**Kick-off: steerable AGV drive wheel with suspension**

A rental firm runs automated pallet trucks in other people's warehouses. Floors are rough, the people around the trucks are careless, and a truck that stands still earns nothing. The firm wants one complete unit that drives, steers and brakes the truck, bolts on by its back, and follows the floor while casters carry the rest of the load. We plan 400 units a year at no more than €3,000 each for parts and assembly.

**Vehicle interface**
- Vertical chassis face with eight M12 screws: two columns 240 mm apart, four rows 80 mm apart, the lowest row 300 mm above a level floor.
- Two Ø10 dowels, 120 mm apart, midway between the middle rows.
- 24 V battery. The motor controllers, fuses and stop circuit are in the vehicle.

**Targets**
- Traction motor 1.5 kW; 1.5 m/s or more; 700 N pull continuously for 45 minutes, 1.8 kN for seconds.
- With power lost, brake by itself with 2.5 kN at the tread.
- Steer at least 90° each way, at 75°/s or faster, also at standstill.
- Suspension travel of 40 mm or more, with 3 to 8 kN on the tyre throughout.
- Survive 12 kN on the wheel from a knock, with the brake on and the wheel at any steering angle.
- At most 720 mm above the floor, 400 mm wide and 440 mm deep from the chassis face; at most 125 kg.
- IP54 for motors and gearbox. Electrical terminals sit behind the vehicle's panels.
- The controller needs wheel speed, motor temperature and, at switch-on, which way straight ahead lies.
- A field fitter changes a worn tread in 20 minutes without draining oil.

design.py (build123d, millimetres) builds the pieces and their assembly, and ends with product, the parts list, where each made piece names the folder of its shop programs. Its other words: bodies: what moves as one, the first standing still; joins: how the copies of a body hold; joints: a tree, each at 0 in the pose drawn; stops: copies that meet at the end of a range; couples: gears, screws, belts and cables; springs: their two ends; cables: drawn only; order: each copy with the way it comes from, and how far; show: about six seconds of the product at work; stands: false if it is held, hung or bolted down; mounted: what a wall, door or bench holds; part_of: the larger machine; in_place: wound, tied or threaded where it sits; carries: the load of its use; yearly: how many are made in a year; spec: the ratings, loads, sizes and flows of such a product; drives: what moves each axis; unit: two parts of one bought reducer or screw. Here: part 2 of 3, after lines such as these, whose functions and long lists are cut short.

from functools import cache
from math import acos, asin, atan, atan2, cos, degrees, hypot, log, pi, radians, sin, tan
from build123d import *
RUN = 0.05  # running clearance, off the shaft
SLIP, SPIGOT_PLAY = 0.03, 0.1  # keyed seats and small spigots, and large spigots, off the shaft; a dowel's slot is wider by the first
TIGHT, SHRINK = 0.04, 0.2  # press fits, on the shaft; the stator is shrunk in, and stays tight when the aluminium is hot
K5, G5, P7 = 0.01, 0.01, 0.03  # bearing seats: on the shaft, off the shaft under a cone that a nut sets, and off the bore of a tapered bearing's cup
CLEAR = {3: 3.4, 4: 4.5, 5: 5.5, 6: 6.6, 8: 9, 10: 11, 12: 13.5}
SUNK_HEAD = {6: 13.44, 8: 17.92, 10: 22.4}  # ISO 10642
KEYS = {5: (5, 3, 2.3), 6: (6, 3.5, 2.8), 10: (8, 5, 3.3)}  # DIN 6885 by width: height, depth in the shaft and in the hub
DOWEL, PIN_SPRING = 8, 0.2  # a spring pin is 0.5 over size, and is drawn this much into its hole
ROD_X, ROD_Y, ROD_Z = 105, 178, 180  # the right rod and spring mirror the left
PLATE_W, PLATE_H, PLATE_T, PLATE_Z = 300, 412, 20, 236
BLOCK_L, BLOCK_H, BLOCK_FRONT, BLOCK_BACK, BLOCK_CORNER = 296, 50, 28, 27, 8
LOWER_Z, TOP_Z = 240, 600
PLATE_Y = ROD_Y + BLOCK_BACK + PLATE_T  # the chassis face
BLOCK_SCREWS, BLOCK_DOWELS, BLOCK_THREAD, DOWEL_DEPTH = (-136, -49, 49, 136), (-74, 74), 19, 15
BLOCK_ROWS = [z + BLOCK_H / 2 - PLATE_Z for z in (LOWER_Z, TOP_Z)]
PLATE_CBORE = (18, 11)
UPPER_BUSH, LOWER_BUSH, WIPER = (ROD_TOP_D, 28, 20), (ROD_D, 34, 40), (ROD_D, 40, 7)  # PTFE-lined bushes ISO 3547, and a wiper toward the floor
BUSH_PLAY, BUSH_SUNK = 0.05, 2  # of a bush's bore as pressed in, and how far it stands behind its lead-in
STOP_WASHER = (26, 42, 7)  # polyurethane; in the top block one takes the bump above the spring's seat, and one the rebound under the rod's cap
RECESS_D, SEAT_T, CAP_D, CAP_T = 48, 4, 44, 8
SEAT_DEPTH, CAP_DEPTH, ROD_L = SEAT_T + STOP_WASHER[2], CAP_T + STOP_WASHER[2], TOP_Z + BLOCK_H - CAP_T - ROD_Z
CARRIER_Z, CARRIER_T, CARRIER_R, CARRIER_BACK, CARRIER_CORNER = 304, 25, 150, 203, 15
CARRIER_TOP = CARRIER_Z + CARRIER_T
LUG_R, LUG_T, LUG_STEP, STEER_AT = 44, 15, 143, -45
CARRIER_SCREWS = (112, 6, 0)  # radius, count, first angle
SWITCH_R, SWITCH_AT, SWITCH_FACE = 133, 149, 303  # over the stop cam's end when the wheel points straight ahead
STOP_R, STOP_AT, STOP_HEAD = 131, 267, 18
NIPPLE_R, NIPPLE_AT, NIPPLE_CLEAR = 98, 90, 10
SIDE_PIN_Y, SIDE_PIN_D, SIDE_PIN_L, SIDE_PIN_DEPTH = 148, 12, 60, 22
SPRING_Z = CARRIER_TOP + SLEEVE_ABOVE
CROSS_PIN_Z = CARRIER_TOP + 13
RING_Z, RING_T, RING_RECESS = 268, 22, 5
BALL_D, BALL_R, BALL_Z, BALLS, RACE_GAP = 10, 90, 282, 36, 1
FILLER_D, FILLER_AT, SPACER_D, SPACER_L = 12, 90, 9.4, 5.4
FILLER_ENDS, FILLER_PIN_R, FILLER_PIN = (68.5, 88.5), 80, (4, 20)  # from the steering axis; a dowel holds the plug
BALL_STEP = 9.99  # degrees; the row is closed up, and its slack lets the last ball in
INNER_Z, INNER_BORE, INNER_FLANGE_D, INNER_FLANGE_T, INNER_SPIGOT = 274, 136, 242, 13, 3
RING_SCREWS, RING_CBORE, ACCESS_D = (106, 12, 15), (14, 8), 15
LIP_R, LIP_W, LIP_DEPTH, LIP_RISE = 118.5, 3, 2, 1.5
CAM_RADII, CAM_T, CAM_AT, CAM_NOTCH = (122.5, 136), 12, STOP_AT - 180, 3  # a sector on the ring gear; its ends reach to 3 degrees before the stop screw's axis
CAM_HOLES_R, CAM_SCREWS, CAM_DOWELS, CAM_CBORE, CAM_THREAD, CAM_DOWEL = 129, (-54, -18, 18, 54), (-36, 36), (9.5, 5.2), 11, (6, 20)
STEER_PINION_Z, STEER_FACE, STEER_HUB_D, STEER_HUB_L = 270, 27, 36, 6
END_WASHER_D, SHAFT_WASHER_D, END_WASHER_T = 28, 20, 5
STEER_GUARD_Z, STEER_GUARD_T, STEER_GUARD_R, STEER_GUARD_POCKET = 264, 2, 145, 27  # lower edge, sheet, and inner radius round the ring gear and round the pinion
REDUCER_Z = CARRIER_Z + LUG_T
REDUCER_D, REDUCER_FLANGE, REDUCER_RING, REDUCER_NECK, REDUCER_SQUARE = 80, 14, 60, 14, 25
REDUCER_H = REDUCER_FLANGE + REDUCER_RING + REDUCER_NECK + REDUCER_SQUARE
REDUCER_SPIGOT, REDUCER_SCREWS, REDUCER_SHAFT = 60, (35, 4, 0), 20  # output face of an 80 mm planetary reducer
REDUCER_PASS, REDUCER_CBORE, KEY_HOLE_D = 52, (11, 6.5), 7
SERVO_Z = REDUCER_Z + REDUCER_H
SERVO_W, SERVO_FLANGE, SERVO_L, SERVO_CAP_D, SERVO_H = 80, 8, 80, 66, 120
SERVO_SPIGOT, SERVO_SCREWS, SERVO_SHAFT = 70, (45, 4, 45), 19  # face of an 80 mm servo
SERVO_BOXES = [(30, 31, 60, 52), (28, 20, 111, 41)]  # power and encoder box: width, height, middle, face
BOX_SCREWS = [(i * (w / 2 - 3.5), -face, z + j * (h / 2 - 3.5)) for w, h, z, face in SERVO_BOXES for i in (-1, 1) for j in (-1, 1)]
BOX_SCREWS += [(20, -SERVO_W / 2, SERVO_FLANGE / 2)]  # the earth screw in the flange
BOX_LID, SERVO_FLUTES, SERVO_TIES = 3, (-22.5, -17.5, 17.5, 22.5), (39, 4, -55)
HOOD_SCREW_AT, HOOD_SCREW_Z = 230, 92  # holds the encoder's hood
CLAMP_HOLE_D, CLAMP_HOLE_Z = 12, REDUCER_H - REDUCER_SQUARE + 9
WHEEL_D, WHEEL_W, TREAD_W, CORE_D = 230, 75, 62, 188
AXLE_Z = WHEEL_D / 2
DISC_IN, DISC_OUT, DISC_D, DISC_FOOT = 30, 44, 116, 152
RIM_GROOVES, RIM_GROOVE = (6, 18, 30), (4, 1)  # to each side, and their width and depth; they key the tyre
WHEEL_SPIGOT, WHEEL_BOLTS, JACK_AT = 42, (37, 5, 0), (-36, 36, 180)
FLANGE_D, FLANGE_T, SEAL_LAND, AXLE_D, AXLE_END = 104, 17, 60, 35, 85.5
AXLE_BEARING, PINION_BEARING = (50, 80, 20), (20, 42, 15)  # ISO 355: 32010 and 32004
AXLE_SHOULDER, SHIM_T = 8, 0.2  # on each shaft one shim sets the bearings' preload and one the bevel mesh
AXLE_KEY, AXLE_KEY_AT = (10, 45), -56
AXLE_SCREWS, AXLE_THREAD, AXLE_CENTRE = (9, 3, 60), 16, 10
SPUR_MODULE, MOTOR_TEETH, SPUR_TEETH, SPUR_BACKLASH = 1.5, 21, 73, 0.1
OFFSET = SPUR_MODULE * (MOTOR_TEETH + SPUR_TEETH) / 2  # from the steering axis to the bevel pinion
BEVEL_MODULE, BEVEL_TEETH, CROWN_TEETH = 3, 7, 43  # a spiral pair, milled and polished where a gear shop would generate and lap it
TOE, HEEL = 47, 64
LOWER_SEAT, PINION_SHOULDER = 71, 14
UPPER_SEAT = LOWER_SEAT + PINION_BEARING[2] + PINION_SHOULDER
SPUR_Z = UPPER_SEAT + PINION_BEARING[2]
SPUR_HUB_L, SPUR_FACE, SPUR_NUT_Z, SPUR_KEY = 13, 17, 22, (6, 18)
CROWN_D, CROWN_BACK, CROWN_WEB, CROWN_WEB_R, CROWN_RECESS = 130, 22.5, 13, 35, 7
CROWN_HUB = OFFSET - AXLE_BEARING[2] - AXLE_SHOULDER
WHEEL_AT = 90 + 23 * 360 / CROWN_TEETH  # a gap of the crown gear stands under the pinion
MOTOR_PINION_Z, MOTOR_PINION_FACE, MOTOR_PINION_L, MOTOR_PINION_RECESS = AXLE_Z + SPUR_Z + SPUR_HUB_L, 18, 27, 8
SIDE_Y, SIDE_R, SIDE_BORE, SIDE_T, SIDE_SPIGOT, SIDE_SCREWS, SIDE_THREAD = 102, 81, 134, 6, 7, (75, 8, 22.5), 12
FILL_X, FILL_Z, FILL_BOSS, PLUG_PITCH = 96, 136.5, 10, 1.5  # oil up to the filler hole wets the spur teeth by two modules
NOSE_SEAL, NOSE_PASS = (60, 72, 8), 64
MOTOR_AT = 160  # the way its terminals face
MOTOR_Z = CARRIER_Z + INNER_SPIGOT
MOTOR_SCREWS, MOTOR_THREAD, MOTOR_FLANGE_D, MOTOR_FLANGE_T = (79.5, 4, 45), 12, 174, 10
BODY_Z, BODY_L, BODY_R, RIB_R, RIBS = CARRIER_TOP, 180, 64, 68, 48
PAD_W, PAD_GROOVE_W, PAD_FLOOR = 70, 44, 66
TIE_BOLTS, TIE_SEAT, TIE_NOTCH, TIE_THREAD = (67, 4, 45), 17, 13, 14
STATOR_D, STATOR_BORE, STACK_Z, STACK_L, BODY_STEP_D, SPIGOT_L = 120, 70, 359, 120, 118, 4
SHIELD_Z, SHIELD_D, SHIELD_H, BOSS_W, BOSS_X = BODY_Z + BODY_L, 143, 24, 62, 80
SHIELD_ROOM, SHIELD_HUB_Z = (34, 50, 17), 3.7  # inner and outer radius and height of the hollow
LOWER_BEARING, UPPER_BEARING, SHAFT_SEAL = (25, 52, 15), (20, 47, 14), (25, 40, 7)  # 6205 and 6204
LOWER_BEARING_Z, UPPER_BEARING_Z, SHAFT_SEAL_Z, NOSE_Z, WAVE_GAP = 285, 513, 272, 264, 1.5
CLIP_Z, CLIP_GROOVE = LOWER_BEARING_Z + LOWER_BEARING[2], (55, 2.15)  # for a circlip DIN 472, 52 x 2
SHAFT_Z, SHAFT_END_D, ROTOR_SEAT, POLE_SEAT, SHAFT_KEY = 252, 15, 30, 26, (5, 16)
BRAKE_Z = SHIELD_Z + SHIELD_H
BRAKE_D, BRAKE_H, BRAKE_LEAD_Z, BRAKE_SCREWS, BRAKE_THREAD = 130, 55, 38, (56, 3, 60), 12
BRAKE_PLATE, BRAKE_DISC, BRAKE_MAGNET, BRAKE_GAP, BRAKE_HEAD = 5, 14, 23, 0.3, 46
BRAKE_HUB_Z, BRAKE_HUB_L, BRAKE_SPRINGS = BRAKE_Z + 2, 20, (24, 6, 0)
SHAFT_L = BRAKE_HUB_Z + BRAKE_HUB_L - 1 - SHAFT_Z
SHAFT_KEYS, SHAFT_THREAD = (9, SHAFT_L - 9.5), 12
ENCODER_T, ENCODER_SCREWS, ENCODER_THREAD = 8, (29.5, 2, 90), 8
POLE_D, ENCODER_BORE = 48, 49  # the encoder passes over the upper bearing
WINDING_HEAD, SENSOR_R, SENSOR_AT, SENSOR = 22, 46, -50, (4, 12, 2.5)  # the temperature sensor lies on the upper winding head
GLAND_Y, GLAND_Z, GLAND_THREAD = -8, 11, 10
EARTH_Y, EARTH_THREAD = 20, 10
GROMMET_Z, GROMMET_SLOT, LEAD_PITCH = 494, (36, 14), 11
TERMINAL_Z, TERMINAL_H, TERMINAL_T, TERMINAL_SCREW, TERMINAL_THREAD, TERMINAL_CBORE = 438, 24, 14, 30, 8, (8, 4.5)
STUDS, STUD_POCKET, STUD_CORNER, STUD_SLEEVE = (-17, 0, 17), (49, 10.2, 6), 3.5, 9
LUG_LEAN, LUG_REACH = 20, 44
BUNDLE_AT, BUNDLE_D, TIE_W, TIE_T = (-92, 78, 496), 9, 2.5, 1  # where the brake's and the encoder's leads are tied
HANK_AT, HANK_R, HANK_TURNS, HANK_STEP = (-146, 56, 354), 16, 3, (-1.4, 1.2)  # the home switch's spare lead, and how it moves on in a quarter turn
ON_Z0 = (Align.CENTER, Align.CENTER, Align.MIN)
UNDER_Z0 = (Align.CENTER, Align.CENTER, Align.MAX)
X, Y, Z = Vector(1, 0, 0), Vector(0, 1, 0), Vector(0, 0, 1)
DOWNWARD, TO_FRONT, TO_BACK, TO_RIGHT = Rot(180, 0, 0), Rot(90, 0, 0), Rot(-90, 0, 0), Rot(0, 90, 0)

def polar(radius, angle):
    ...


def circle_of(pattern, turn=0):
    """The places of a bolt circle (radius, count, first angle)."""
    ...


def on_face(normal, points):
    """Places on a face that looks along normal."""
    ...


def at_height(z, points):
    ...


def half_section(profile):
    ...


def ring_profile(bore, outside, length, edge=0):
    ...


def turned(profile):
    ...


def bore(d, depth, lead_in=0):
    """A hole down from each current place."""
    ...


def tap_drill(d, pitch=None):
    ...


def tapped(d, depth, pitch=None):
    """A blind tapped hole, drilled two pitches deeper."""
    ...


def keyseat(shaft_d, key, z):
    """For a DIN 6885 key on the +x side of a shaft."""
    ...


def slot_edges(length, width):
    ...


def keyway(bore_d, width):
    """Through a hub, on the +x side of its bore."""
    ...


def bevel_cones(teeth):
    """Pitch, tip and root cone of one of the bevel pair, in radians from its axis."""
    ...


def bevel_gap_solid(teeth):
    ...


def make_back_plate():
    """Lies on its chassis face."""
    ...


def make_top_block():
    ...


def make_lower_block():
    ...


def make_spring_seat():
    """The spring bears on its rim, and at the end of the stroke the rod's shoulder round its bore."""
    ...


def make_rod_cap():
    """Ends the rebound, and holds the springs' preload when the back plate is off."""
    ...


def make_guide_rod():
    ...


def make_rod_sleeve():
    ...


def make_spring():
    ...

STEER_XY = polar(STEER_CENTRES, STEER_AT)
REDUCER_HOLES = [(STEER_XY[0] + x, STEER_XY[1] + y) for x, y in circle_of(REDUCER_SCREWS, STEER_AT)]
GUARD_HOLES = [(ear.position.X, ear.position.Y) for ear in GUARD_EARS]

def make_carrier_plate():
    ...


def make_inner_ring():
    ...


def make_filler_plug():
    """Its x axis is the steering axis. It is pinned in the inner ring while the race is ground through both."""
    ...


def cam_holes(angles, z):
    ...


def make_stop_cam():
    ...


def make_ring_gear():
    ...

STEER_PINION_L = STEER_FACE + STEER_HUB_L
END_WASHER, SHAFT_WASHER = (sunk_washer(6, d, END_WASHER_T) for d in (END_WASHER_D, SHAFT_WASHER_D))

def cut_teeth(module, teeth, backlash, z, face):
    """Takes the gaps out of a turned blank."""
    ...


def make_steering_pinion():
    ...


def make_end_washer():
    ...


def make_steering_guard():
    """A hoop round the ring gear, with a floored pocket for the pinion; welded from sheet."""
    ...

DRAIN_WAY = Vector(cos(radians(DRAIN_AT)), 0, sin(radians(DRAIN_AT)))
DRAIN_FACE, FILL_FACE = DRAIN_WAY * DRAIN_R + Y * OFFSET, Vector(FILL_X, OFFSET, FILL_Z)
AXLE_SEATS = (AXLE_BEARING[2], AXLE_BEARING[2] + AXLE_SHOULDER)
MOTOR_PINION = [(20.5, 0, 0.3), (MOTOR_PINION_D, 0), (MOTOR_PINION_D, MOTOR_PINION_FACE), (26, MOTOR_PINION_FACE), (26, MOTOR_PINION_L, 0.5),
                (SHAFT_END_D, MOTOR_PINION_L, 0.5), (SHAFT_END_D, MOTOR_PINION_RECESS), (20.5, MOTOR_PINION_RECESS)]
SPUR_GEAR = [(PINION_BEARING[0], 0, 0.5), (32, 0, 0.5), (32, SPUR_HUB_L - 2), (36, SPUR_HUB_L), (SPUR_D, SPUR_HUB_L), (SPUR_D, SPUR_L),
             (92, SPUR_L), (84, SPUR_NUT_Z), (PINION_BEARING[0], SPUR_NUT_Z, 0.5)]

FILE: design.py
def make_motor_pinion():
    with BuildPart() as pinion:
        revolve(half_section(MOTOR_PINION), Axis.Z)
        cut_teeth(SPUR_MODULE, MOTOR_TEETH, SPUR_BACKLASH, 0, MOTOR_PINION_FACE)
        keyway(SHAFT_END_D, SHAFT_KEY[0])
    return pinion.part


def make_spur_gear():
    with BuildPart() as gear:
        revolve(half_section(SPUR_GEAR), Axis.Z)
        cut_teeth(SPUR_MODULE, SPUR_TEETH, SPUR_BACKLASH, SPUR_HUB_L, SPUR_FACE)
        keyway(PINION_BEARING[0], SPUR_KEY[0])
    return gear.part


NUT_Z, NUT_THREAD = SPUR_Z + SPUR_NUT_Z, (16, 1.5)
SPUR_KEY_AT, BEVEL_END = SPUR_Z + SPUR_KEY[1] / 2 + 0.5, NUT_Z + 8.5
TIP_SLOPE = tan(bevel_cones(BEVEL_TEETH)[1])
NECK_D, NECK_R, COLLAR_D, COLLAR_Z = 16, 1.5, 27, LOWER_SEAT - 3  # the neck carries the overhung teeth, so both its corners are rounded
PINION_SEATS = [(PINION_BEARING[0] + K5, LOWER_SEAT - SHIM_T, UPPER_SEAT - PINION_SHOULDER), (PINION_BEARING[0] - G5, UPPER_SEAT - PINION_SHOULDER, SPUR_Z - 1),
                (PINION_BEARING[0] - SLIP, SPUR_Z - 1, NUT_Z - 2)]  # diameter, from and to: the lower cone is pressed on, the upper cone and the spur gear slide
BEVEL_PINION = [(0, TOE), (2 * TOE * TIP_SLOPE, TOE), (2 * HEEL * TIP_SLOPE, HEEL), (NECK_D, HEEL), (NECK_D, COLLAR_Z), (COLLAR_D, COLLAR_Z), (COLLAR_D, LOWER_SEAT - SHIM_T),
                *[(d, z) for d, *ends in PINION_SEATS for z in ends][:-1], (*PINION_SEATS[-1][::2], 0.5),
                (NUT_THREAD[0], NUT_Z - 2), (NUT_THREAD[0], BEVEL_END, 1), (0, BEVEL_END)]
NUT_RELIEF = (13.7, NUT_Z - 2, NUT_Z + 0.5)


def make_bevel_pinion():
    """Its origin is the cones' apex; the key and the middle of a tooth stand on +x."""
    with BuildPart() as pinion:
        revolve(half_section(BEVEL_PINION), Axis.Z)
        neck = pinion.edges().filter_by(GeomType.CIRCLE).filter_by_position(Axis.Z, HEEL, COLLAR_Z).sort_by(SortBy.RADIUS)[:2]
        fillet(neck, NECK_R)
        revolve(Pos(0, 0, NUT_RELIEF[1]) * half_section(ring_profile(NUT_RELIEF[0], NUT_THREAD[0] + 1, NUT_RELIEF[2] - NUT_RELIEF[1])), Axis.Z, mode=Mode.SUBTRACT)
        with PolarLocations(0, BEVEL_TEETH, 180 / BEVEL_TEETH):
            add(bevel_gap_solid(BEVEL_TEETH), mode=Mode.SUBTRACT)
        keyseat(PINION_BEARING[0], SPUR_KEY, SPUR_KEY_AT)
    return pinion.part


FACE_SLOPE = 1 / tan(bevel_cones(CROWN_TEETH)[1])
CROWN_SHOULDER = CROWN_HUB - AXLE_BEARING[2] - SHIM_T
CROWN_GEAR = [(50, -CROWN_BACK, 0.5), (CROWN_D, -CROWN_BACK, 1), (CROWN_D, -CROWN_D / 2 * FACE_SLOPE), (2 * TOE, -TOE * FACE_SLOPE), (58, -TOE * FACE_SLOPE),
              (58, CROWN_SHOULDER, 0.5), (AXLE_BEARING[0] + K5, CROWN_SHOULDER), (AXLE_BEARING[0] + K5, CROWN_HUB, 1), (AXLE_D, CROWN_HUB, 1),
              (AXLE_D, CROWN_RECESS - CROWN_BACK, 0.5), (50, CROWN_RECESS - CROWN_BACK)]


def make_crown_gear():
    """Its origin is the cones' apex; the keyway and the middle of a gap stand on +x."""
    with BuildPart() as gear:
        revolve(half_section(CROWN_GEAR), Axis.Z)
        revolve(Pos(0, 0, -CROWN_WEB) * half_section(ring_profile(2 * CROWN_WEB_R, 2 * TOE, CROWN_WEB)), Axis.Z, mode=Mode.SUBTRACT)
        with PolarLocations(0, CROWN_TEETH):
            add(bevel_gap_solid(CROWN_TEETH).rotate(Axis.X, 180), mode=Mode.SUBTRACT)
        keyway(AXLE_D, AXLE_KEY[0])
    return gear.part


FLANGE_BACK = DISC_IN - FLANGE_T
AXLE = [(0, -AXLE_END), (AXLE_D - SLIP, -AXLE_END, 1), (AXLE_D - SLIP, 1 - AXLE_SEATS[1]), (AXLE_BEARING[0] + K5, 1 - AXLE_SEATS[1], 1), (AXLE_BEARING[0] + K5, 0),
        (SEAL_LAND, 0, 1), (SEAL_LAND, FLANGE_BACK), (FLANGE_D + 2 * TIGHT, FLANGE_BACK, 1), (FLANGE_D + 2 * TIGHT, DISC_IN, 0.5),
        (WHEEL_SPIGOT - RUN, DISC_IN), (WHEEL_SPIGOT - RUN, DISC_OUT, 1), (0, DISC_OUT)]


def make_axle():
    with BuildPart() as axle:
        revolve(half_section(AXLE), Axis.Z)
        keyseat(AXLE_D, AXLE_KEY, AXLE_KEY_AT)
        with Locations(*at_height(DISC_IN, circle_of(WHEEL_BOLTS))):
            bore(12, FLANGE_T)
        with Locations((0, 0, DISC_OUT)):
            bore(6, AXLE_CENTRE)
        with on_face(-Z, at_height(-AXLE_END, circle_of(AXLE_SCREWS))):
            tapped(8, AXLE_THREAD)
    return axle.part


WASHER_PLATE_T, GUARD_Z = 6, 4
WASHER_PLATE = ring_profile(0, 48, WASHER_PLATE_T, 0.5)
AXLE_SPACER = ring_profile(AXLE_BEARING[0] + 0.2, 58, AXLE_SHOULDER - SHIM_T, 0.3)
PINION_SPACER = ring_profile(PINION_BEARING[0] + 0.2, 26, PINION_SHOULDER - SHIM_T, 0.3)
STRING_GUARD = ring_profile(FLANGE_D, FLANGE_D + 6, 22, 0.5)


def make_washer_plate():
    with BuildPart() as plate:
        revolve(half_section(WASHER_PLATE), Axis.Z)
        with Locations(*at_height(WASHER_PLATE_T, circle_of(AXLE_SCREWS))):
            bore(CLEAR[8], WASHER_PLATE_T)
    return plate.part


def make_axle_spacer():
    with BuildPart() as spacer:
        revolve(half_section(AXLE_SPACER), Axis.Z)
    return spacer.part


def make_pinion_spacer():
    with BuildPart() as spacer:
        revolve(half_section(PINION_SPACER), Axis.Z)
    return spacer.part


def make_string_guard():
    """Laps over the housing's snout and keeps string off the seal."""
    with BuildPart() as guard:
        revolve(half_section(STRING_GUARD), Axis.Z)
    return guard.part


# ================================================================ wheel
WHEEL_CORE = [(CORE_D - 20, -WHEEL_W / 2, 1), (CORE_D, -WHEEL_W / 2), (CORE_D, WHEEL_W / 2), (DISC_FOOT, WHEEL_W / 2), (DISC_D, DISC_OUT), (WHEEL_SPIGOT, DISC_OUT, 0.5),
              (WHEEL_SPIGOT, DISC_IN, 1), (DISC_D + 2, DISC_IN), (CORE_D - 26, DISC_IN - 5, 5)]


def rim_grooves():
    width, depth = RIM_GROOVE
    return [Pos(0, 0, side * z - width / 2) * half_section(ring_profile(CORE_D - 2 * depth, CORE_D, width)) for z in RIM_GROOVES for side in (-1, 1)]


def make_wheel_core():
    """Its rim is kept free of paint, and is blasted and primed for the tyre."""
    with BuildPart() as core:
        revolve(half_section(WHEEL_CORE), Axis.Z)
        revolve(rim_grooves(), Axis.Z, mode=Mode.SUBTRACT)
        with Locations(*at_height(DISC_OUT, circle_of(WHEEL_BOLTS))):
            bore(CLEAR[12], DISC_OUT - DISC_IN)
        with Locations(*[(*polar(WHEEL_BOLTS[0], a), DISC_OUT) for a in JACK_AT]):
            bore(8, DISC_OUT - DISC_IN)  # M8 jacking holes
    return core.part


def make_tyre():
    with BuildPart() as tyre:
        with BuildSketch(Plane.XZ) as section:
            with BuildLine():
                edge = WHEEL_D / 2 - 1
                Polyline((edge, TREAD_W / 2), (CORE_D / 2 + 2, WHEEL_W / 2), (CORE_D / 2, WHEEL_W / 2), (CORE_D / 2, -WHEEL_W / 2), (CORE_D / 2 + 2, -WHEEL_W / 2), (edge, -TREAD_W / 2))
                ThreePointArc((edge, -TREAD_W / 2), (WHEEL_D / 2, 0), (edge, TREAD_W / 2))
            make_face()
            fillet(section.vertices().group_by(Axis.X)[-1], 3)
        revolve(axis=Axis.Z)
        revolve(rim_grooves(), Axis.Z)
    return tyre.part


# ================================================================ traction motor
def body_section():
    """The extrusion's outline: ribs all round, but for the tie bolts and the terminals' pad on +x."""
    step, half, tip = 360 / RIBS, PAD_W / 2, RIB_R + 1.7
    side = [(PAD_FLOOR, PAD_GROOVE_W / 2, 1), (RIB_R, PAD_GROOVE_W / 2 + 2, 1), (RIB_R, half, 1.5), (63.5, half, 1), (61, half - 1.6, 1), (58.5, half, 1), (53.5, half, 0.8)]
    points = []
    for k in range(5, RIBS - 4):
        if (k * step - TIE_BOLTS[2]) % 90:
            points.append((*polar(tip, k * step), 2.4))
        if k < RIBS - 5:
            points.append((*polar(BODY_R - 0.8, (k + 0.5) * step), 1.2))
    return points + [(x, -y, r) for x, y, r in side[::-1]] + side


def rounded_outline(points):
    """A closed outline through corners (x, y, radius)."""
    ends, edges = [], []
    for k, (x, y, r) in enumerate(points):
        corner = Vector(x, y)
        a, b = ((Vector(*points[j % len(points)][:2]) - corner).normalized() for j in (k - 1, k + 1))
        half = radians(a.get_angle(b)) / 2
        ends.append((corner + a * (r / tan(half)), corner + b * (r / tan(half))))
        edges.append(Edge.make_three_point_arc(ends[-1][0], corner + (a + b).normalized() * (r / sin(half) - r), ends[-1][1]))
    return Face(Wire(edges + [Edge.make_line(ends[k - 1][1], ends[k][0]) for k in range(len(ends))]))


def body_bore():
    step = STACK_Z - BODY_Z  # the stator's shoulder
    return [(0, 0), (BODY_STEP_D + 1, 0), (BODY_STEP_D, 0.5), (BODY_STEP_D, step), (STATOR_D, step), (STATOR_D, BODY_L - 0.5), (STATOR_D + 1, BODY_L), (0, BODY_L)]


def make_motor_body():
    with BuildPart() as body:
        extrude(rounded_outline(body_section()), BODY_L, dir=Z)
        revolve(half_section(body_bore()), Axis.Z, mode=Mode.SUBTRACT)
        with BuildSketch(Plane.YZ.offset(RIB_R)):
            with Locations((0, GROMMET_Z - BODY_Z)):
                SlotOverall(*GROMMET_SLOT)
        extrude(amount=-14, mode=Mode.SUBTRACT)
        with on_face(X, [(RIB_R, y, TERMINAL_Z - BODY_Z) for y in (-TERMINAL_SCREW, TERMINAL_SCREW)]):
            tapped(4, TERMINAL_THREAD)
    return body.part


RIM_H = BODY_Z - MOTOR_Z
SEAL_SEAT, SEAL_SHOULDER, SHAFT_PASS = SHAFT_SEAL_Z + SHAFT_SEAL[2] - MOTOR_Z, 2, 36  # the seal goes in last: before it a sleeve backs the bearing's inner ring through the nose
LOWER_SHIELD = [(SHAFT_SEAL[1], NOSE_Z - MOTOR_Z, 1), (NOSE_SEAL[0], NOSE_Z - MOTOR_Z, 1), (NOSE_SEAL[0], -32), (70, -32), (104, -6), (INNER_BORE - RUN, -6, 1), (INNER_BORE - RUN, 0),
                (MOTOR_FLANGE_D, 0, 0.5), (MOTOR_FLANGE_D, MOTOR_FLANGE_T, 0.5), (SHIELD_D, MOTOR_FLANGE_T), (SHIELD_D, RIM_H, 0.5), (BODY_STEP_D - SPIGOT_PLAY, RIM_H),
                (BODY_STEP_D - SPIGOT_PLAY, RIM_H + SPIGOT_L, 0.5), (110, RIM_H + SPIGOT_L), (106, 8), (72, -1), (LOWER_BEARING[1], -1, 1), (LOWER_BEARING[1], LOWER_BEARING_Z - MOTOR_Z),
                (44, LOWER_BEARING_Z - MOTOR_Z), (44, SEAL_SEAT + SEAL_SHOULDER), (SHAFT_PASS, SEAL_SEAT + SEAL_SHOULDER), (SHAFT_PASS, SEAL_SEAT), (SHAFT_SEAL[1], SEAL_SEAT)]


def make_lower_shield():
    """Its origin is on the face that stands on the inner ring."""
    with BuildPart() as shield:
        revolve(half_section(LOWER_SHIELD), Axis.Z)
        revolve(Pos(0, 0, CLIP_Z - MOTOR_Z) * half_section(ring_profile(LOWER_BEARING[1] - 1, *CLIP_GROOVE)), Axis.Z, mode=Mode.SUBTRACT)
        with Locations(*at_height(MOTOR_FLANGE_T, circle_of(MOTOR_SCREWS))):
            bore(CLEAR[8], MOTOR_FLANGE_T)
        with Locations(*at_height(RIM_H, circle_of(TIE_BOLTS))):
            tapped(5, TIE_THREAD)
    return shield.part


BEARING_ROOF = UPPER_BEARING_Z + UPPER_BEARING[2] + WAVE_GAP - SHIELD_Z
SHIELD_BORES = [(UPPER_BEARING[1], BEARING_ROOF), (38, BEARING_ROOF + 1), (22, SHIELD_H)]  # diameter, up to


def shield_outline():
    with BuildSketch() as outline:
        Rectangle(BOSS_X, BOSS_W, align=(Align.MIN, Align.CENTER))
        fillet(outline.vertices().group_by(Axis.X)[-1], 3)
        Circle(SHIELD_D / 2)
        fillet(outline.vertices().filter_by(lambda v: SHIELD_D / 3 < v.X < SHIELD_D / 2 - 1), 9)
    return outline.sketch


def make_upper_shield():
    with BuildPart() as shield:
        extrude(shield_outline(), SHIELD_H)
        Cylinder((STATOR_D - SPIGOT_PLAY) / 2, SPIGOT_L, align=UNDER_Z0)
        hub, wall, roof = SHIELD_ROOM
        revolve(half_section([(0, -SPIGOT_L), (2 * wall, -SPIGOT_L), (2 * wall, roof), (2 * hub, roof), (2 * hub, SHIELD_HUB_Z), (0, SHIELD_HUB_Z)]), Axis.Z, mode=Mode.SUBTRACT)
        with on_face(-Z, [(0, 0, SHIELD_HUB_Z)]):
            for d, top in SHIELD_BORES:
                bore(d, top - SHIELD_HUB_Z, lead_in=0.5)
        with on_face(-Z, at_height(SHIELD_HUB_Z, circle_of(ENCODER_SCREWS))):
            tapped(3, ENCODER_THREAD)
        with BuildSketch(Plane.XY.offset(TIE_SEAT)):  # notches for the tie bolts' heads
            with PolarLocations(TIE_BOLTS[0] + 5, *TIE_BOLTS[1:]):
                SlotCenterToCenter(10, TIE_NOTCH)
        extrude(amount=SHIELD_H, mode=Mode.SUBTRACT)
        with Locations(*at_height(TIE_SEAT, circle_of(TIE_BOLTS))):
            bore(CLEAR[5], TIE_SEAT)
        with Locations(*at_height(SHIELD_H, circle_of(BRAKE_SCREWS))):
            tapped(6, BRAKE_THREAD)
        with on_face(X, [(BOSS_X, GLAND_Y, GLAND_Z)]):
            bore(12, GLAND_THREAD)
            bore(tap_drill(12, PLUG_PITCH), BOSS_X - wall + 3)
        with on_face(X, [(BOSS_X, EARTH_Y, GLAND_Z)]):
            tapped(4, EARTH_THREAD)
    return shield.part


def shaft_profile():
    steps = [(SHAFT_END_D - SLIP, SHAFT_Z, MOTOR_PINION_Z + MOTOR_PINION_L), (LOWER_BEARING[0] + K5, MOTOR_PINION_Z + MOTOR_PINION_L, LOWER_BEARING_Z + LOWER_BEARING[2]),
             (31, LOWER_BEARING_Z + LOWER_BEARING[2], STACK_Z - 8), (35, STACK_Z - 8, STACK_Z), (ROTOR_SEAT + TIGHT, STACK_Z, STACK_Z + STACK_L),
             (POLE_SEAT - RUN, STACK_Z + STACK_L, UPPER_BEARING_Z), (UPPER_BEARING[0] + K5, UPPER_BEARING_Z, BRAKE_HUB_Z), (SHAFT_END_D - SLIP, BRAKE_HUB_Z, SHAFT_Z + SHAFT_L)]
    sizes, profile = [0, *(s[0] for s in steps), 0], [(0, 0)]
    for k, (d, low, high) in enumerate(steps):
        profile += [(d, z - SHAFT_Z, 0.5) if d > beside else (d, z - SHAFT_Z) for z, beside in ((low, sizes[k]), (high, sizes[k + 2]))]
    return profile + [(0, SHAFT_L)]


def make_motor_shaft():
    with BuildPart() as shaft:
        revolve(half_section(shaft_profile()), Axis.Z)
        for z in SHAFT_KEYS:
            keyseat(SHAFT_END_D, SHAFT_KEY, z)
        with Locations(Pos(0, 0, SHAFT_L), Rot(180, 0, 0)):
            tapped(6, SHAFT_THREAD)
    return shaft.part


def make_shaft_washer():
    with BuildPart() as washer:
        revolve(half_section(SHAFT_WASHER), Axis.Z)
    return washer.part


def make_terminal_block():
    """The pocket in its back keeps the studs' hexagon heads from turning, and off the motor."""
    with BuildPart() as block:
        with BuildSketch():
            RectangleRounded(PAD_W, TERMINAL_H, 1)
        extrude(amount=TERMINAL_T)
        with BuildSketch():
            RectangleRounded(*STUD_POCKET[:2], STUD_CORNER)
        extrude(amount=STUD_POCKET[2], mode=Mode.SUBTRACT)
        with Locations(*[(x, 0, TERMINAL_T) for x in STUDS]):
            bore(STUD_SLEEVE, TERMINAL_T)
        with Locations((-TERMINAL_SCREW, 0, TERMINAL_T), (TERMINAL_SCREW, 0, TERMINAL_T)):
            bore(CLEAR[4], TERMINAL_T)
            bore(*TERMINAL_CBORE)
    return block.part


# ================================================================ bought units
def make_stator():
    """Wound four-pole stack with its winding heads."""
    with BuildPart() as stator:
        revolve(half_section([(STATOR_BORE, 0), (75, 0), (75, -WINDING_HEAD, 5), (110, -WINDING_HEAD, 6), (110, 0), (STATOR_D + SHRINK, 0), (STATOR_D + SHRINK, STACK_L), (110, STACK_L),
                              (110, STACK_L + WINDING_HEAD, 4), (75, STACK_L + WINDING_HEAD, 5), (75, STACK_L), (STATOR_BORE, STACK_L)]), Axis.Z)
    return stator.part


def make_winding_sensor():
    with BuildPart() as sensor:
        Box(*SENSOR, align=ON_Z0)
    return sensor.part


def make_rotor():
    """Squirrel cage with its end rings."""
    d = STATOR_BORE - 0.6
    with BuildPart() as rotor:
        revolve(half_section([(ROTOR_SEAT, 0), (44, 0), (46, -10), (d - 3, -10), (d - 2, 0), (d, 0), (d, STACK_L), (d - 2, STACK_L), (d - 3, STACK_L + 10),
                              (46, STACK_L + 10), (44, STACK_L), (ROTOR_SEAT, STACK_L)]), Axis.Z)
    return rotor.part


def make_encoder():
    with BuildPart() as encoder:
        revolve(half_section(ring_profile(ENCODER_BORE, 2 * SHIELD_ROOM[0], ENCODER_T)), Axis.Z)
        with Locations(*at_height(ENCODER_T, circle_of(ENCODER_SCREWS))):
            bore(CLEAR[3], ENCODER_T)
    return encoder.part


def brake_ring(bore_d, outside, low, high, hole):
    with BuildPart() as ring:
        revolve(Pos(0, 0, low) * half_section(ring_profile(bore_d, outside, high - low)), Axis.Z)
        with Locations(*at_height(high, circle_of(BRAKE_SCREWS))):
            bore(hole, high - low)
    return ring.part


def make_brake_magnet():
    with BuildPart() as magnet:
        revolve(half_section([(34, BRAKE_MAGNET), (62, BRAKE_MAGNET), (62, BRAKE_HEAD), (94, BRAKE_HEAD), (94, BRAKE_MAGNET), (BRAKE_D, BRAKE_MAGNET),
                              (BRAKE_D, BRAKE_H, 1), (34, BRAKE_H, 1)]), Axis.Z)
        with Locations(*at_height(BRAKE_PLATE, circle_of(BRAKE_SCREWS))):
            Cylinder(4.7, BRAKE_MAGNET - BRAKE_PLATE, align=ON_Z0)  # sleeves that set the air gap
        with Locations(*at_height(BRAKE_H, circle_of(BRAKE_SCREWS))):
            bore(CLEAR[6], BRAKE_H)
            bore(11, BRAKE_H - BRAKE_HEAD)
        with on_face(-Z, at_height(BRAKE_MAGNET, circle_of(BRAKE_SPRINGS))):
            bore(9, BRAKE_HEAD - BRAKE_MAGNET)
        with on_face(X, [(BRAKE_D / 2, 0, BRAKE_LEAD_Z)]):
            bore(5, 20)
    return magnet.part


def make_brake_disc():
    low, high = BRAKE_PLATE - 2, BRAKE_DISC - 2
    with BuildPart() as disc:
        revolve(half_section([(SHAFT_END_D, 0), (30, 0), (30, low + 2), (70, low + 2), (70, low), (100, low), (100, high), (70, high), (70, high - 2), (30, high - 2),
                              (30, BRAKE_HUB_L), (SHAFT_END_D, BRAKE_HUB_L)]), Axis.Z)
        keyway(SHAFT_END_D, SHAFT_KEY[0])
    return disc.part


def make_dust_band():
    with BuildPart() as band:
        revolve(half_section([(BRAKE_D, BRAKE_PLATE), (BRAKE_D + 3, BRAKE_PLATE), (BRAKE_D + 3, 29, 1), (BRAKE_D, 29)]), Axis.Z)
        with Locations((0, 0, 14), (0, 0, 20)):
            Torus(BRAKE_D / 2 + 1.7, 1.6)
    return band.part


def make_reducer_flange():
    with BuildPart() as flange:
        revolve(half_section([(25 + RUN, -3), (REDUCER_SPIGOT - SLIP, -3, 0.3), (REDUCER_SPIGOT - SLIP, 0), (REDUCER_D, 0, 0.5), (REDUCER_D, REDUCER_FLANGE), (25 + RUN, REDUCER_FLANGE)]), Axis.Z)
        with on_face(-Z, at_height(0, circle_of(REDUCER_SCREWS))):
            bore(6, 11)
    return flange.part


def make_reducer_ring():
    with BuildPart() as ring:
        revolve(Pos(0, 0, REDUCER_FLANGE) * half_section(ring_profile(62, REDUCER_D, REDUCER_RING)), Axis.Z)
        with on_face(-Y, [(0, -REDUCER_D / 2, z) for z in (REDUCER_FLANGE + 7, REDUCER_FLANGE + REDUCER_RING - 7)]):  # grease plugs
            bore(9, 1)
            extrude([place * Face(Wire.make_polygon(circle_of((2, 6, 0)))) for place in Locations((0, 0)).locations], -4, mode=Mode.SUBTRACT)
    return ring.part


def square_outline(width, corner):
    with BuildSketch() as outline:
        Rectangle(width, width)
        chamfer(outline.vertices(), corner)
    return outline.sketch


def make_reducer_adapter():
    foot, square = REDUCER_FLANGE + REDUCER_RING, REDUCER_H - REDUCER_SQUARE
    with BuildPart() as adapter:
        extrude(Pos(0, 0, foot) * square_outline(SERVO_W, 3), REDUCER_H - foot)
        revolve(half_section([(24 + RUN, foot), (REDUCER_D - 0.2, foot), (REDUCER_D - 0.2, square), (104, square + 8), (104, REDUCER_H), (SERVO_SPIGOT, REDUCER_H),
                              (SERVO_SPIGOT, REDUCER_H - 4), (42, REDUCER_H - 4), (42, square - 2), (24 + RUN, square - 2)]), Axis.Z, mode=Mode.INTERSECT)
        with Locations(*at_height(REDUCER_H, circle_of(SERVO_SCREWS))):
            bore(5, 11)
        with on_face(-X, [(-SERVO_W / 2, 0, CLAMP_HOLE_Z)]):
            bore(CLAMP_HOLE_D, SERVO_W / 2)  # for the key of the clamping hub
    return adapter.part


SHAFT_SHOULDER = STEER_PINION_Z + STEER_PINION_L - REDUCER_Z
REDUCER_TIP, REDUCER_KEY = STEER_PINION_Z + END_WASHER_T + 1 - REDUCER_Z, (6, 25)
REDUCER_KEY_AT = (SHAFT_SHOULDER + REDUCER_TIP) / 2


def make_reducer_output():
    """Shaft and planet carrier."""
    with BuildPart() as shaft:
        revolve(half_section([(0, REDUCER_TIP), (REDUCER_SHAFT - SLIP, REDUCER_TIP, 0.5), (REDUCER_SHAFT - SLIP, SHAFT_SHOULDER), (25, SHAFT_SHOULDER), (25, REDUCER_FLANGE + 0.1),
                              (60, REDUCER_FLANGE + 0.1), (60, REDUCER_FLANGE + REDUCER_RING - 0.1), (14, REDUCER_FLANGE + REDUCER_RING - 0.1), (14, 46), (0, 46)]), Axis.Z)
        keyseat(REDUCER_SHAFT, REDUCER_KEY, REDUCER_KEY_AT)
        with on_face(-Z, [(0, 0, REDUCER_TIP)]):
            bore(6, 15)
    return shaft.part


def make_reducer_input():
    """First sun and clamping hub."""
    foot, hub = REDUCER_FLANGE + REDUCER_RING, REDUCER_H - REDUCER_SQUARE - 1.9
    with BuildPart() as sun:
        revolve(half_section([(0, 47), (13, 47), (13, foot + 0.5), (24, foot + 0.5), (24, hub), (38, hub), (38, REDUCER_H - 5), (SERVO_SHAFT, REDUCER_H - 5, 0.5),
                              (SERVO_SHAFT, REDUCER_H - 36), (0, REDUCER_H - 36)]), Axis.Z)
    return sun.part


HOOD_SCREW = Rot(0, 0, HOOD_SCREW_AT) * Pos(SERVO_CAP_D / 2, 0, HOOD_SCREW_Z) * Rot(0, 90, 0)


def make_servo():
    """Its boxes look along -y."""
    with BuildPart() as servo:
        extrude(square_outline(SERVO_W, 3), SERVO_L)
        with BuildSketch(Plane.XY.offset(SERVO_FLANGE)):
            with GridLocations(SERVO_W, SERVO_W, 2, 2):
                RectangleRounded(28, 28, 6)  # room for the screws
        extrude(amount=SERVO_L, mode=Mode.SUBTRACT)
        with BuildSketch(Plane.XY.offset(SERVO_FLANGE)):
            with PolarLocations(SERVO_W / 2, 4):
                with Locations(*[(0, y) for y in SERVO_FLUTES]):
                    Rectangle(3, 2.5)
        extrude(amount=SERVO_L - SERVO_FLANGE - 11, mode=Mode.SUBTRACT)
        with BuildSketch(Plane.XY.offset(SERVO_L - 11)):  # seam of the rear shield
            Rectangle(SERVO_W, SERVO_W)
            Rectangle(SERVO_W - 1.2, SERVO_W - 1.2, mode=Mode.SUBTRACT)
        extrude(amount=0.8, mode=Mode.SUBTRACT)
        revolve(half_section([(0, SERVO_L), (SERVO_CAP_D + 2, SERVO_L), (SERVO_CAP_D, SERVO_H, 2), (0, SERVO_H)]), Axis.Z)
        Cylinder((SERVO_SPIGOT - SLIP) / 2, 3, align=UNDER_Z0)
        with Locations(*at_height(SERVO_L, circle_of(SERVO_TIES))):
            add(socket_screw(4, 8))  # heads of the tie screws
        with Locations(HOOD_SCREW * Pos(0, 0, 2)):
            bore(6.5, 2)
            bore(3, 10)
        for width, height, z, face in SERVO_BOXES:
            with BuildSketch(Plane.XZ.offset(face)):
                with Locations((0, z)):
                    RectangleRounded(width, height, 3)
            extrude(amount=-14)
            with BuildSketch(Plane.XZ.offset(face - BOX_LID)):  # seam of the lid
                with Locations((0, z)):
                    RectangleRounded(width, height, 3)
                    RectangleRounded(width - 1, height - 1, 2.5, mode=Mode.SUBTRACT)
            extrude(amount=-0.5, mode=Mode.SUBTRACT)
        with on_face(-Y, BOX_SCREWS):
            bore(3, 8)
        with Locations(*at_height(SERVO_FLANGE, circle_of(SERVO_SCREWS))):
            bore(CLEAR[5], SERVO_FLANGE)
        revolve(half_section([(0, -3), (20 + RUN, -3), (20 + RUN, 14), (41, 14), (41, 64), (15 + RUN, 64), (15 + RUN, 101), (0, 101)]), Axis.Z, mode=Mode.SUBTRACT)
    return servo.part


def make_servo_rotor():
    with BuildPart() as rotor:
        revolve(half_section([(0, -35), (SERVO_SHAFT, -35, 0.5), (SERVO_SHAFT, -4), (20, -4), (20, 14.1), (40, 14.1), (40, 63.9), (15, 63.9), (15, 100), (0, 100)]), Axis.Z)
    return rotor.part


def make_rating_plate():
    with BuildPart() as plate:
        with BuildSketch(Plane.XZ.offset(SERVO_W / 2)):
            with Locations((0, 25)):
                RectangleRounded(29, 37, 1)
        extrude(amount=0.5)
    return plate.part


SWITCH_L = 56


def make_home_switch():
    with BuildPart() as switch:
        revolve(half_section([(0, 0), (10.5, 0, 0.5), (10.5, 2.5), (12, 2.5), (12, SWITCH_L, 0.5), (7, SWITCH_L), (6, SWITCH_L + 4), (0, SWITCH_L + 4)]), Axis.Z)
    return switch.part


def make_grommet():
    with BuildPart() as grommet:
        with BuildSketch():
            SlotOverall(GROMMET_SLOT[0] + 6, GROMMET_SLOT[1] + 8)
        extrude(amount=10, taper=8)
        with BuildSketch():
            SlotOverall(GROMMET_SLOT[0] + 1.2, GROMMET_SLOT[1] + 1.2)  # squeezed by 15% round the leads
        extrude(amount=-5.5)
        with Locations(*[(k * LEAD_PITCH, 0, 10) for k in (-1, 0, 1)]):
            bore(7, 16)
    return grommet.part


LUG_T0, LUG_BEND = 1.6, 10


def make_lug():
    """Insulated ring lug for 16 mm2 and M6; its barrel leans away from the motor."""
    with BuildPart() as lug:
        with BuildSketch():
            with Locations((0, LUG_BEND / 2 + 1)):
                SlotCenterToCenter(LUG_BEND + 2, 12, rotation=90)
            Circle(3.2, mode=Mode.SUBTRACT)
        extrude(amount=LUG_T0)
        with Locations(Pos(0, LUG_BEND, LUG_T0 / 2) * Rot(LUG_LEAN - 90, 0, 0)):
            add(turned([(0, 0), (5, 0), (13, 7), (13, LUG_REACH - LUG_BEND, 1), (0, LUG_REACH - LUG_BEND)]))
    return lug.part

def make_power_plug():
    """Angled plug in a moulded boot; the lead enters along +x."""
    with BuildPart() as plug:
        with BuildLine() as path:
            FilletPolyline((0, 0, 0), (36, 0, 0), (36, 0, 20), radius=17)
        with BuildSketch(Plane.YZ):
            Circle(8)
        sweep(path=path.line)
        with Locations((36, 0, 18)):
            Cylinder(8.5, 4, align=ON_Z0)
        with Locations((36, 0, 22)):
            with PolarLocations(4, 3):
                bore(3.6, 8)  # sockets
            with Locations((-8, 0)):
                Box(3, 2, 4, align=UNDER_Z0, mode=Mode.SUBTRACT)  # keyway
    return plug.part


def cable_tie(length, width):
    """Drawn tight round a bundle of that section, with its head on +x."""
    with BuildPart() as tie:
        with BuildSketch():
            RectangleRounded(length + 2 * TIE_T, width + 2 * TIE_T, 0.49 * width + TIE_T)
        extrude(amount=TIE_W / 2, both=True)
        with Locations((length / 2 + 2, 0)):
            Box(4, 4.5, TIE_W + 2)
            Box(8, TIE_T, TIE_W, align=(Align.MIN, Align.CENTER, Align.CENTER))
        with BuildSketch():
            RectangleRounded(length, width, 0.49 * width)
        extrude(amount=TIE_W + 2, both=True, mode=Mode.SUBTRACT)
    return tie.part


# ================================================================ standard parts
def hexagon(across_flats, z=0):
    return Face(Wire.make_polygon(at_height(z, circle_of((across_flats / 2 / cos(radians(30)), 6, 0)))))


def socket_screw(d, length, head_d=None, head_h=None, socket=None):
    """ISO 4762, or another cylindrical head."""
    head_d, head_h = head_d or {3: 5.5, 4: 7, 5: 8.5, 6: 10, 8: 13, 10: 16}[d], head_h or d
    with BuildPart() as screw:
        revolve(half_section([(0, -length), (d, -length, 0.1 * min(d, 6)), (d, 0), (head_d, 0), (head_d, head_h, 0.1 * head_h), (0, head_h)]), Axis.Z)
        extrude(hexagon(socket or {3: 2.5, 4: 3, 5: 4, 6: 5, 8: 6, 10: 8}[d], head_h), 0.55 * head_h, dir=-Z, mode=Mode.SUBTRACT)
    return screw.part


def sunk_screw(d, length):
    """ISO 10642."""
    head = SUNK_HEAD[d]
    with BuildPart() as screw:
        revolve(half_section([(0, -length), (d, -length, 0.1 * d), (d, (d - head) / 2), (head, 0), (0, 0)]), Axis.Z)
        extrude(hexagon({6: 4, 8: 5, 10: 6}[d]), 0.44 * d, dir=-Z, mode=Mode.SUBTRACT)
    return screw.part


def hex_head(across_flats, height, bore_d=0):
    edge = across_flats * 0.06
    with BuildPart() as head:
        extrude(hexagon(across_flats), height, dir=Z)
        revolve(half_section([(bore_d, 0), (across_flats, 0), (1.16 * across_flats, edge), (1.16 * across_flats, height - edge), (across_flats, height), (bore_d, height)]), Axis.Z, mode=Mode.INTERSECT)
    return head.part


def hex_bolt(d, length):
    """ISO 4017."""
    with BuildPart() as bolt:
        add(hex_head(*{6: (10, 4), 12: (18, 7.5)}[d]))
        revolve(half_section([(0, -length), (d, -length, 0.6), (d, 0), (0, 0)]), Axis.Z)
    return bolt.part


def dowel(d, length):
    return turned(ring_profile(0, d, length, 0.1 * d))


def spring_pin(d, length, wall=1.5):
    """ISO 8752."""
    inside = d - 2 * wall
    with BuildPart() as pin:
        revolve(half_section([(inside, 0), (d + PIN_SPRING, 0, 0.5), (d + PIN_SPRING, length, 0.5), (inside, length)]), Axis.Z)
        Box(d, 0.6, length, align=(Align.MIN, Align.CENTER, Align.MIN), mode=Mode.SUBTRACT)
    return pin.part


def ring(bore_d, outside, length):
    return turned(ring_profile(bore_d, outside, length))


def wrapped_bush(bore_d, outside, length):
    """ISO 3547: over size outside, and with the bore that it has when pressed in."""
    inside, tight = bore_d + BUSH_PLAY, outside + TIGHT
    return turned([(inside, 0, 0.3), (tight, 0, 0.6), (tight, length, 0.6), (inside, length, 0.3)])


def sealing_cap(hole):
    """Its hollow stem is squeezed by the hole."""
    return turned([(0, -1), (hole + 2, -1, 0.4), (hole + 2, 0), (hole + 0.6, 0), (hole + 0.6, 5, 0.8), (hole - 3, 5), (hole - 3, 0.5), (0, 0.5)])


def key(width, length):
    """DIN 6885 A, lying along z with its foot on x = 0."""
    with BuildPart() as piece:
        extrude(Plane((0, 0, 0), x_dir=Z, z_dir=X) * Face(Wire(slot_edges(length, width))), KEYS[width][0], dir=X)
    return piece.part


def ball_bearing(bore_d, outside, width):
    """Inner and outer ring."""
    split = bore_d + 8.6
    return ring(bore_d, split, width), turned([(split + 0.1, 0), (outside, 0, 0.3), (outside, width, 0.3), (split + 0.1, width)])


def taper_bearing(bore_d, outside, width):
    """Cone with its rollers, its back on z = 0, and cup, its back on z = width."""
    depth, front = outside - bore_d, 0.2 * width
    large, small = outside - 0.16 * depth, outside - 0.42 * depth
    cone = turned([(bore_d, 0, 0.6), (bore_d + 0.5 * depth, 0), (bore_d + 0.5 * depth, front - 1), (large, front - 1), (large, front), (small, width - 1),
                   (bore_d + 0.28 * depth, width - 1), (bore_d + 0.28 * depth, width), (bore_d, width)])
    return cone, turned([(large + 0.06, front), (outside, front), (outside, width, 0.6), (small + 0.06, width), (small + 0.06, width - 1)])


def lip_seal(shaft_d, outside, width):
    """DIN 3760, its lip toward z = 0."""
    lip = shaft_d - 0.4
    return turned([(outside - 3, 0), (outside, 0), (outside, width), (shaft_d + 1, width), (shaft_d + 1, width / 2), (lip, 1.8), (shaft_d + 1.5, 0.6), (shaft_d + 4, 0.6),
                   (shaft_d + 4, width - 1.5), (outside - 3, width - 1.5)])


def make_circlip():
    with BuildPart() as clip:
        with BuildSketch():
            Circle(CLIP_GROOVE[0] / 2)
            with Locations((1, 0)):
                Circle(23.5, mode=Mode.SUBTRACT)
            with Locations((23.5, -7), (23.5, 7)):
                Circle(3)
                Circle(1.25, mode=Mode.SUBTRACT)
            Rectangle(30, 8, align=(Align.MIN, Align.CENTER), mode=Mode.SUBTRACT)
        extrude(amount=2)
    return clip.part


def o_ring(bore_d, cord):
    with BuildPart() as piece:
        Torus((bore_d + cord) / 2, cord / 2)
    return piece.part


def ball(d):
    with BuildPart() as piece:
        Sphere(d / 2)
    return piece.part


def fitting(thread, length, across_flats, hex_h, profile, bore_d=0):
    """A gland, breather or nipple: thread, hexagon and a turned top."""
    with BuildPart() as piece:
        add(hex_head(across_flats, hex_h))
        revolve(half_section([(0, -length), (thread, -length), (thread, hex_h), *profile, (0, profile[-1][1])]), Axis.Z)
        if bore_d:
            Hole(bore_d / 2)
    return piece.part


# ================================================================ places
def place(x=0, y=0, z=0, turn=0):
    return Pos(x, y, z) * Rot(0, 0, turn)


SIDES = (-ROD_X, ROD_X)
BEVEL = place(0, OFFSET, AXLE_Z, 90)
AXLE_PLACE = Pos(0, 0, AXLE_Z) * TO_FRONT * Rot(0, 0, WHEEL_AT)
WHEEL = AXLE_PLACE * Rot(0, 0, 360 / WHEEL_BOLTS[1])
SIDE = Pos(0, SIDE_Y, AXLE_Z) * TO_BACK
DRAIN = Plane(DRAIN_FACE + Z * AXLE_Z, z_dir=DRAIN_WAY).location
MOTOR = Rot(0, 0, MOTOR_AT)
SHAFT = place(z=SHAFT_Z, turn=90)
BRAKE = MOTOR * Pos(0, 0, BRAKE_Z)
TERMINALS = MOTOR * Plane((RIB_R, 0, TERMINAL_Z), x_dir=Y, z_dir=X).location
REDUCER = place(*STEER_XY, REDUCER_Z, STEER_AT)
SERVO = place(*STEER_XY, SERVO_Z, STEER_AT)
BALL_AT = [FILLER_AT + 180 + k * BALL_STEP for k in range(1 - BALLS // 2, BALLS // 2)] + [FILLER_AT]
SPACER_AT = [FILLER_AT + 180 + (k + 0.5) * BALL_STEP for k in range(-BALLS // 2, BALLS // 2)]
NUT_H, WASHER_T, COPPER_T = 5.2, 1.6, 1.5
STUD_HEAD, STUD_NUT = STUD_POCKET[2] - 0.3, TERMINAL_T + 0.2  # the sleeves stand proud of the block and take the clamping
LUG_Z = STUD_NUT + NUT_H
POWER_PLUG = Plane((6, -81, 562), x_dir=(-0.96, 0.26, 0), z_dir=Z).location
SENSOR_PLACE = MOTOR * Rot(0, 0, SENSOR_AT) * Pos(SENSOR_R, 0, STACK_Z + STACK_L + WINDING_HEAD)
HANK_WAY = Vector(*HANK_STEP)
HANK_TIE = Pos(Vector(HANK_AT) + HANK_WAY * 2 * HANK_TURNS - Z * HANK_R) * TO_FRONT * Rot(0, 0, 180)
SIGNAL_PLUG = Plane((-99, 106, 436), x_dir=Y, z_dir=(-0.08, 0, -1)).location

if __name__ == "__main__":
    axle_cone, axle_cup = taper_bearing(*AXLE_BEARING)
    pinion_cone, pinion_cup = taper_bearing(*PINION_BEARING)
    lower_inner, lower_outer = ball_bearing(*LOWER_BEARING)
    upper_inner, upper_outer = ball_bearing(*UPPER_BEARING)
    axle_bearings = [AXLE_PLACE * DOWNWARD, AXLE_PLACE * Pos(0, 0, -AXLE_SEATS[1] - AXLE_BEARING[2])]
    pinion_bearings = [BEVEL * Pos(0, 0, LOWER_SEAT), BEVEL * Pos(0, 0, SPUR_Z) * DOWNWARD]
    shaft_ends = [SHAFT * Pos(0, 0, MOTOR_PINION_Z + MOTOR_PINION_RECESS - SHAFT_Z) * DOWNWARD, SHAFT * Pos(0, 0, BRAKE_HUB_Z + BRAKE_HUB_L - SHAFT_Z)]
    plug_seats = [Pos(FILL_FACE + Z * AXLE_Z) * TO_RIGHT, DRAIN]
    wheel_bolts = [WHEEL * Pos(x, y, DISC_OUT) for x, y in circle_of(WHEEL_BOLTS)]
    block_rows = [PLATE_Z + z for z in BLOCK_ROWS]
    copies = lambda piece, places: [where * piece for where in places]
    lug = make_lug()

    assembly = Compound(children=[
        Pos(0, PLATE_Y, PLATE_Z) * TO_FRONT * make_back_plate(),  # Back plate-1
        Pos(0, ROD_Y, TOP_Z) * make_top_block(),  # Top block-1
        Pos(0, ROD_Y, LOWER_Z) * make_lower_block(),  # Lower block-1
        *copies(socket_screw(10, 25), [Pos(x, PLATE_Y - PLATE_CBORE[1], z) * TO_BACK for z in block_rows for x in BLOCK_SCREWS]),  # Block screw
        *copies(dowel(DOWEL, 30), [Pos(x, ROD_Y + BLOCK_BACK - DOWEL_DEPTH, z) * TO_BACK for z in block_rows for x in BLOCK_DOWELS]),  # Block dowel
        *copies(wrapped_bush(*UPPER_BUSH), [Pos(x, ROD_Y, TOP_Z + SEAT_DEPTH + BUSH_SUNK) for x in SIDES]),  # Upper bush
        *copies(wrapped_bush(*LOWER_BUSH), [Pos(x, ROD_Y, LOWER_Z + BLOCK_H - BUSH_SUNK) * DOWNWARD for x in SIDES]),  # Lower bush
        *copies(lip_seal(*WIPER), [Pos(x, ROD_Y, LOWER_Z) for x in SIDES]),  # Wiper
        *copies(ring(*STOP_WASHER), [Pos(x, ROD_Y, TOP_Z + z) for z in (SEAT_T, BLOCK_H - CAP_DEPTH) for x in SIDES]),  # Stop washer
        *copies(make_spring_seat(), [Pos(x, ROD_Y, TOP_Z) for x in SIDES]),  # Spring seat
        *copies(make_spring(), [Pos(x, ROD_Y, SPRING_Z) for x in SIDES]),  # Spring

        Pos(0, 0, CARRIER_Z) * make_carrier_plate(),  # Carrier plate-1
        *copies(make_rod_sleeve(), [Pos(x, ROD_Y, CARRIER_Z) for x in SIDES]),  # Rod sleeve
        *copies(make_guide_rod(), [Pos(x, ROD_Y, ROD_Z) for x in SIDES]),  # Guide rod
        *copies(make_rod_cap(), [Pos(x, ROD_Y, ROD_Z + ROD_L) for x in SIDES]),  # Rod cap
        *copies(sunk_screw(10, 25), [Pos(x, ROD_Y, ROD_Z + ROD_L + CAP_T) for x in SIDES]),  # Rod screw
        *copies(spring_pin(DOWEL, 45), [Pos(x - 22.5, ROD_Y, CROSS_PIN_Z) * TO_RIGHT for x in SIDES]),  # Cross pin
        Pos(SIDE_PIN_DEPTH - CARRIER_R - SIDE_PIN_L, SIDE_PIN_Y, CARRIER_Z + CARRIER_T / 2) * TO_RIGHT * dowel(SIDE_PIN_D, SIDE_PIN_L),  # Side pin-1
        *copies(socket_screw(10, 35), [Pos(x, y, CARRIER_TOP) for x, y in circle_of(CARRIER_SCREWS)]),  # Carrier screw
        Pos(*polar(STOP_R, STOP_AT), CARRIER_Z) * DOWNWARD * socket_screw(12, 20, STOP_HEAD, 7, 8),  # Stop screw-1
        Pos(*polar(SWITCH_R, SWITCH_AT), SWITCH_FACE) * make_home_switch(),  # Home switch-1
        place(*polar(SWITCH_R, SWITCH_AT), CARRIER_TOP, 30) * hex_head(17, 4, 12),  # Switch nut-1
        Pos(*polar(NIPPLE_R, NIPPLE_AT), CARRIER_Z) * fitting(6, 7, 7, CARRIER_T + 6, [(4.5, CARRIER_T + 9), (6.5, CARRIER_T + 11), (4, CARRIER_T + 14)], 2),  # Grease nipple-1

        Pos(0, 0, INNER_Z) * make_inner_ring(),  # Inner ring-1
        place(z=BALL_Z, turn=FILLER_AT) * TO_RIGHT * make_filler_plug(),  # Filler plug-1
        Pos(*polar(FILLER_PIN_R, FILLER_AT), INNER_Z) * dowel(*FILLER_PIN),  # Filler pin-1
        *copies(ball(BALL_D), [Pos(*polar(BALL_R, a), BALL_Z) for a in BALL_AT]),  # Ball
        *copies(ring(0, SPACER_D, SPACER_L), [place(*polar(BALL_R, a), BALL_Z, a) * Pos(0, SPACER_L / 2, 0) * TO_FRONT for a in SPACER_AT]),  # Ball spacer
        Pos(0, 0, RING_Z) * make_ring_gear(),  # Ring gear-1
        Pos(0, 0, RING_Z + RING_T - LIP_DEPTH) * turned([(2 * LIP_R - LIP_W, 0), (2 * LIP_R + LIP_W, 0), (2 * LIP_R + LIP_W, LIP_DEPTH + LIP_RISE), (2 * LIP_R - LIP_W, LIP_DEPTH)]),  # Lip ring-1
        *copies(socket_screw(8, 18), [Pos(x, y, RING_Z + RING_T - RING_CBORE[1]) for x, y in circle_of(RING_SCREWS)]),  # Ring screw
        Pos(0, 0, RING_Z + RING_T) * make_stop_cam(),  # Stop cam-1
        *copies(dowel(*CAM_DOWEL), [Pos(p) for p in cam_holes(CAM_DOWELS, RING_Z + RING_T - CAM_DOWEL[1] / 2)]),  # Cam dowel
        *copies(socket_screw(5, 16), [Pos(p) for p in cam_holes(CAM_SCREWS, RING_Z + RING_T + CAM_T - CAM_CBORE[1])]),  # Cam screw

        REDUCER * make_reducer_flange(),  # Reducer flange-1
        REDUCER * make_reducer_ring(),  # Reducer ring-1
        REDUCER * make_reducer_adapter(),  # Reducer adapter-1
        REDUCER * Pos(-SERVO_W / 2, 0, CLAMP_HOLE_Z) * TO_RIGHT * sealing_cap(CLAMP_HOLE_D),  # Adapter cap-1
        REDUCER * make_reducer_output(),  # Reducer output-1
        REDUCER * make_reducer_input(),  # Reducer input-1
        *copies(socket_screw(6, 16), [Pos(x, y, CARRIER_Z + REDUCER_CBORE[1]) * DOWNWARD for x, y in REDUCER_HOLES]),  # Reducer screw
        REDUCER * Pos(REDUCER_SHAFT / 2 - KEYS[6][1], 0, REDUCER_KEY_AT) * key(*REDUCER_KEY),  # Steering key-1
        place(*STEER_XY, STEER_PINION_Z, STEER_AT) * make_steering_pinion(),  # Steering pinion-1
        Pos(*STEER_XY, STEER_PINION_Z + END_WASHER_T) * DOWNWARD * make_end_washer(),  # End washer-1
        Pos(*STEER_XY, STEER_PINION_Z) * DOWNWARD * sunk_screw(6, 16),  # End screw-1
        Pos(0, 0, STEER_GUARD_Z) * make_steering_guard(),  # Steering guard-1
        *copies(socket_screw(5, 10), [Pos(x, y, CARRIER_Z - STEER_GUARD_T) * DOWNWARD for x, y in GUARD_HOLES]),  # Guard screw
        SERVO * make_servo(),  # Servo-1
        SERVO * make_servo_rotor(),  # Servo rotor-1
        SERVO * make_rating_plate(),  # Rating plate-1
        *copies(socket_screw(5, 16), [SERVO * Pos(x, y, SERVO_FLANGE) for x, y in circle_of(SERVO_SCREWS)]),  # Servo screw
        *copies(socket_screw(3, 6, 5.7, 1.65, 2), [*[SERVO * Pos(p) * TO_FRONT for p in BOX_SCREWS], SERVO * HOOD_SCREW]),  # Box screw
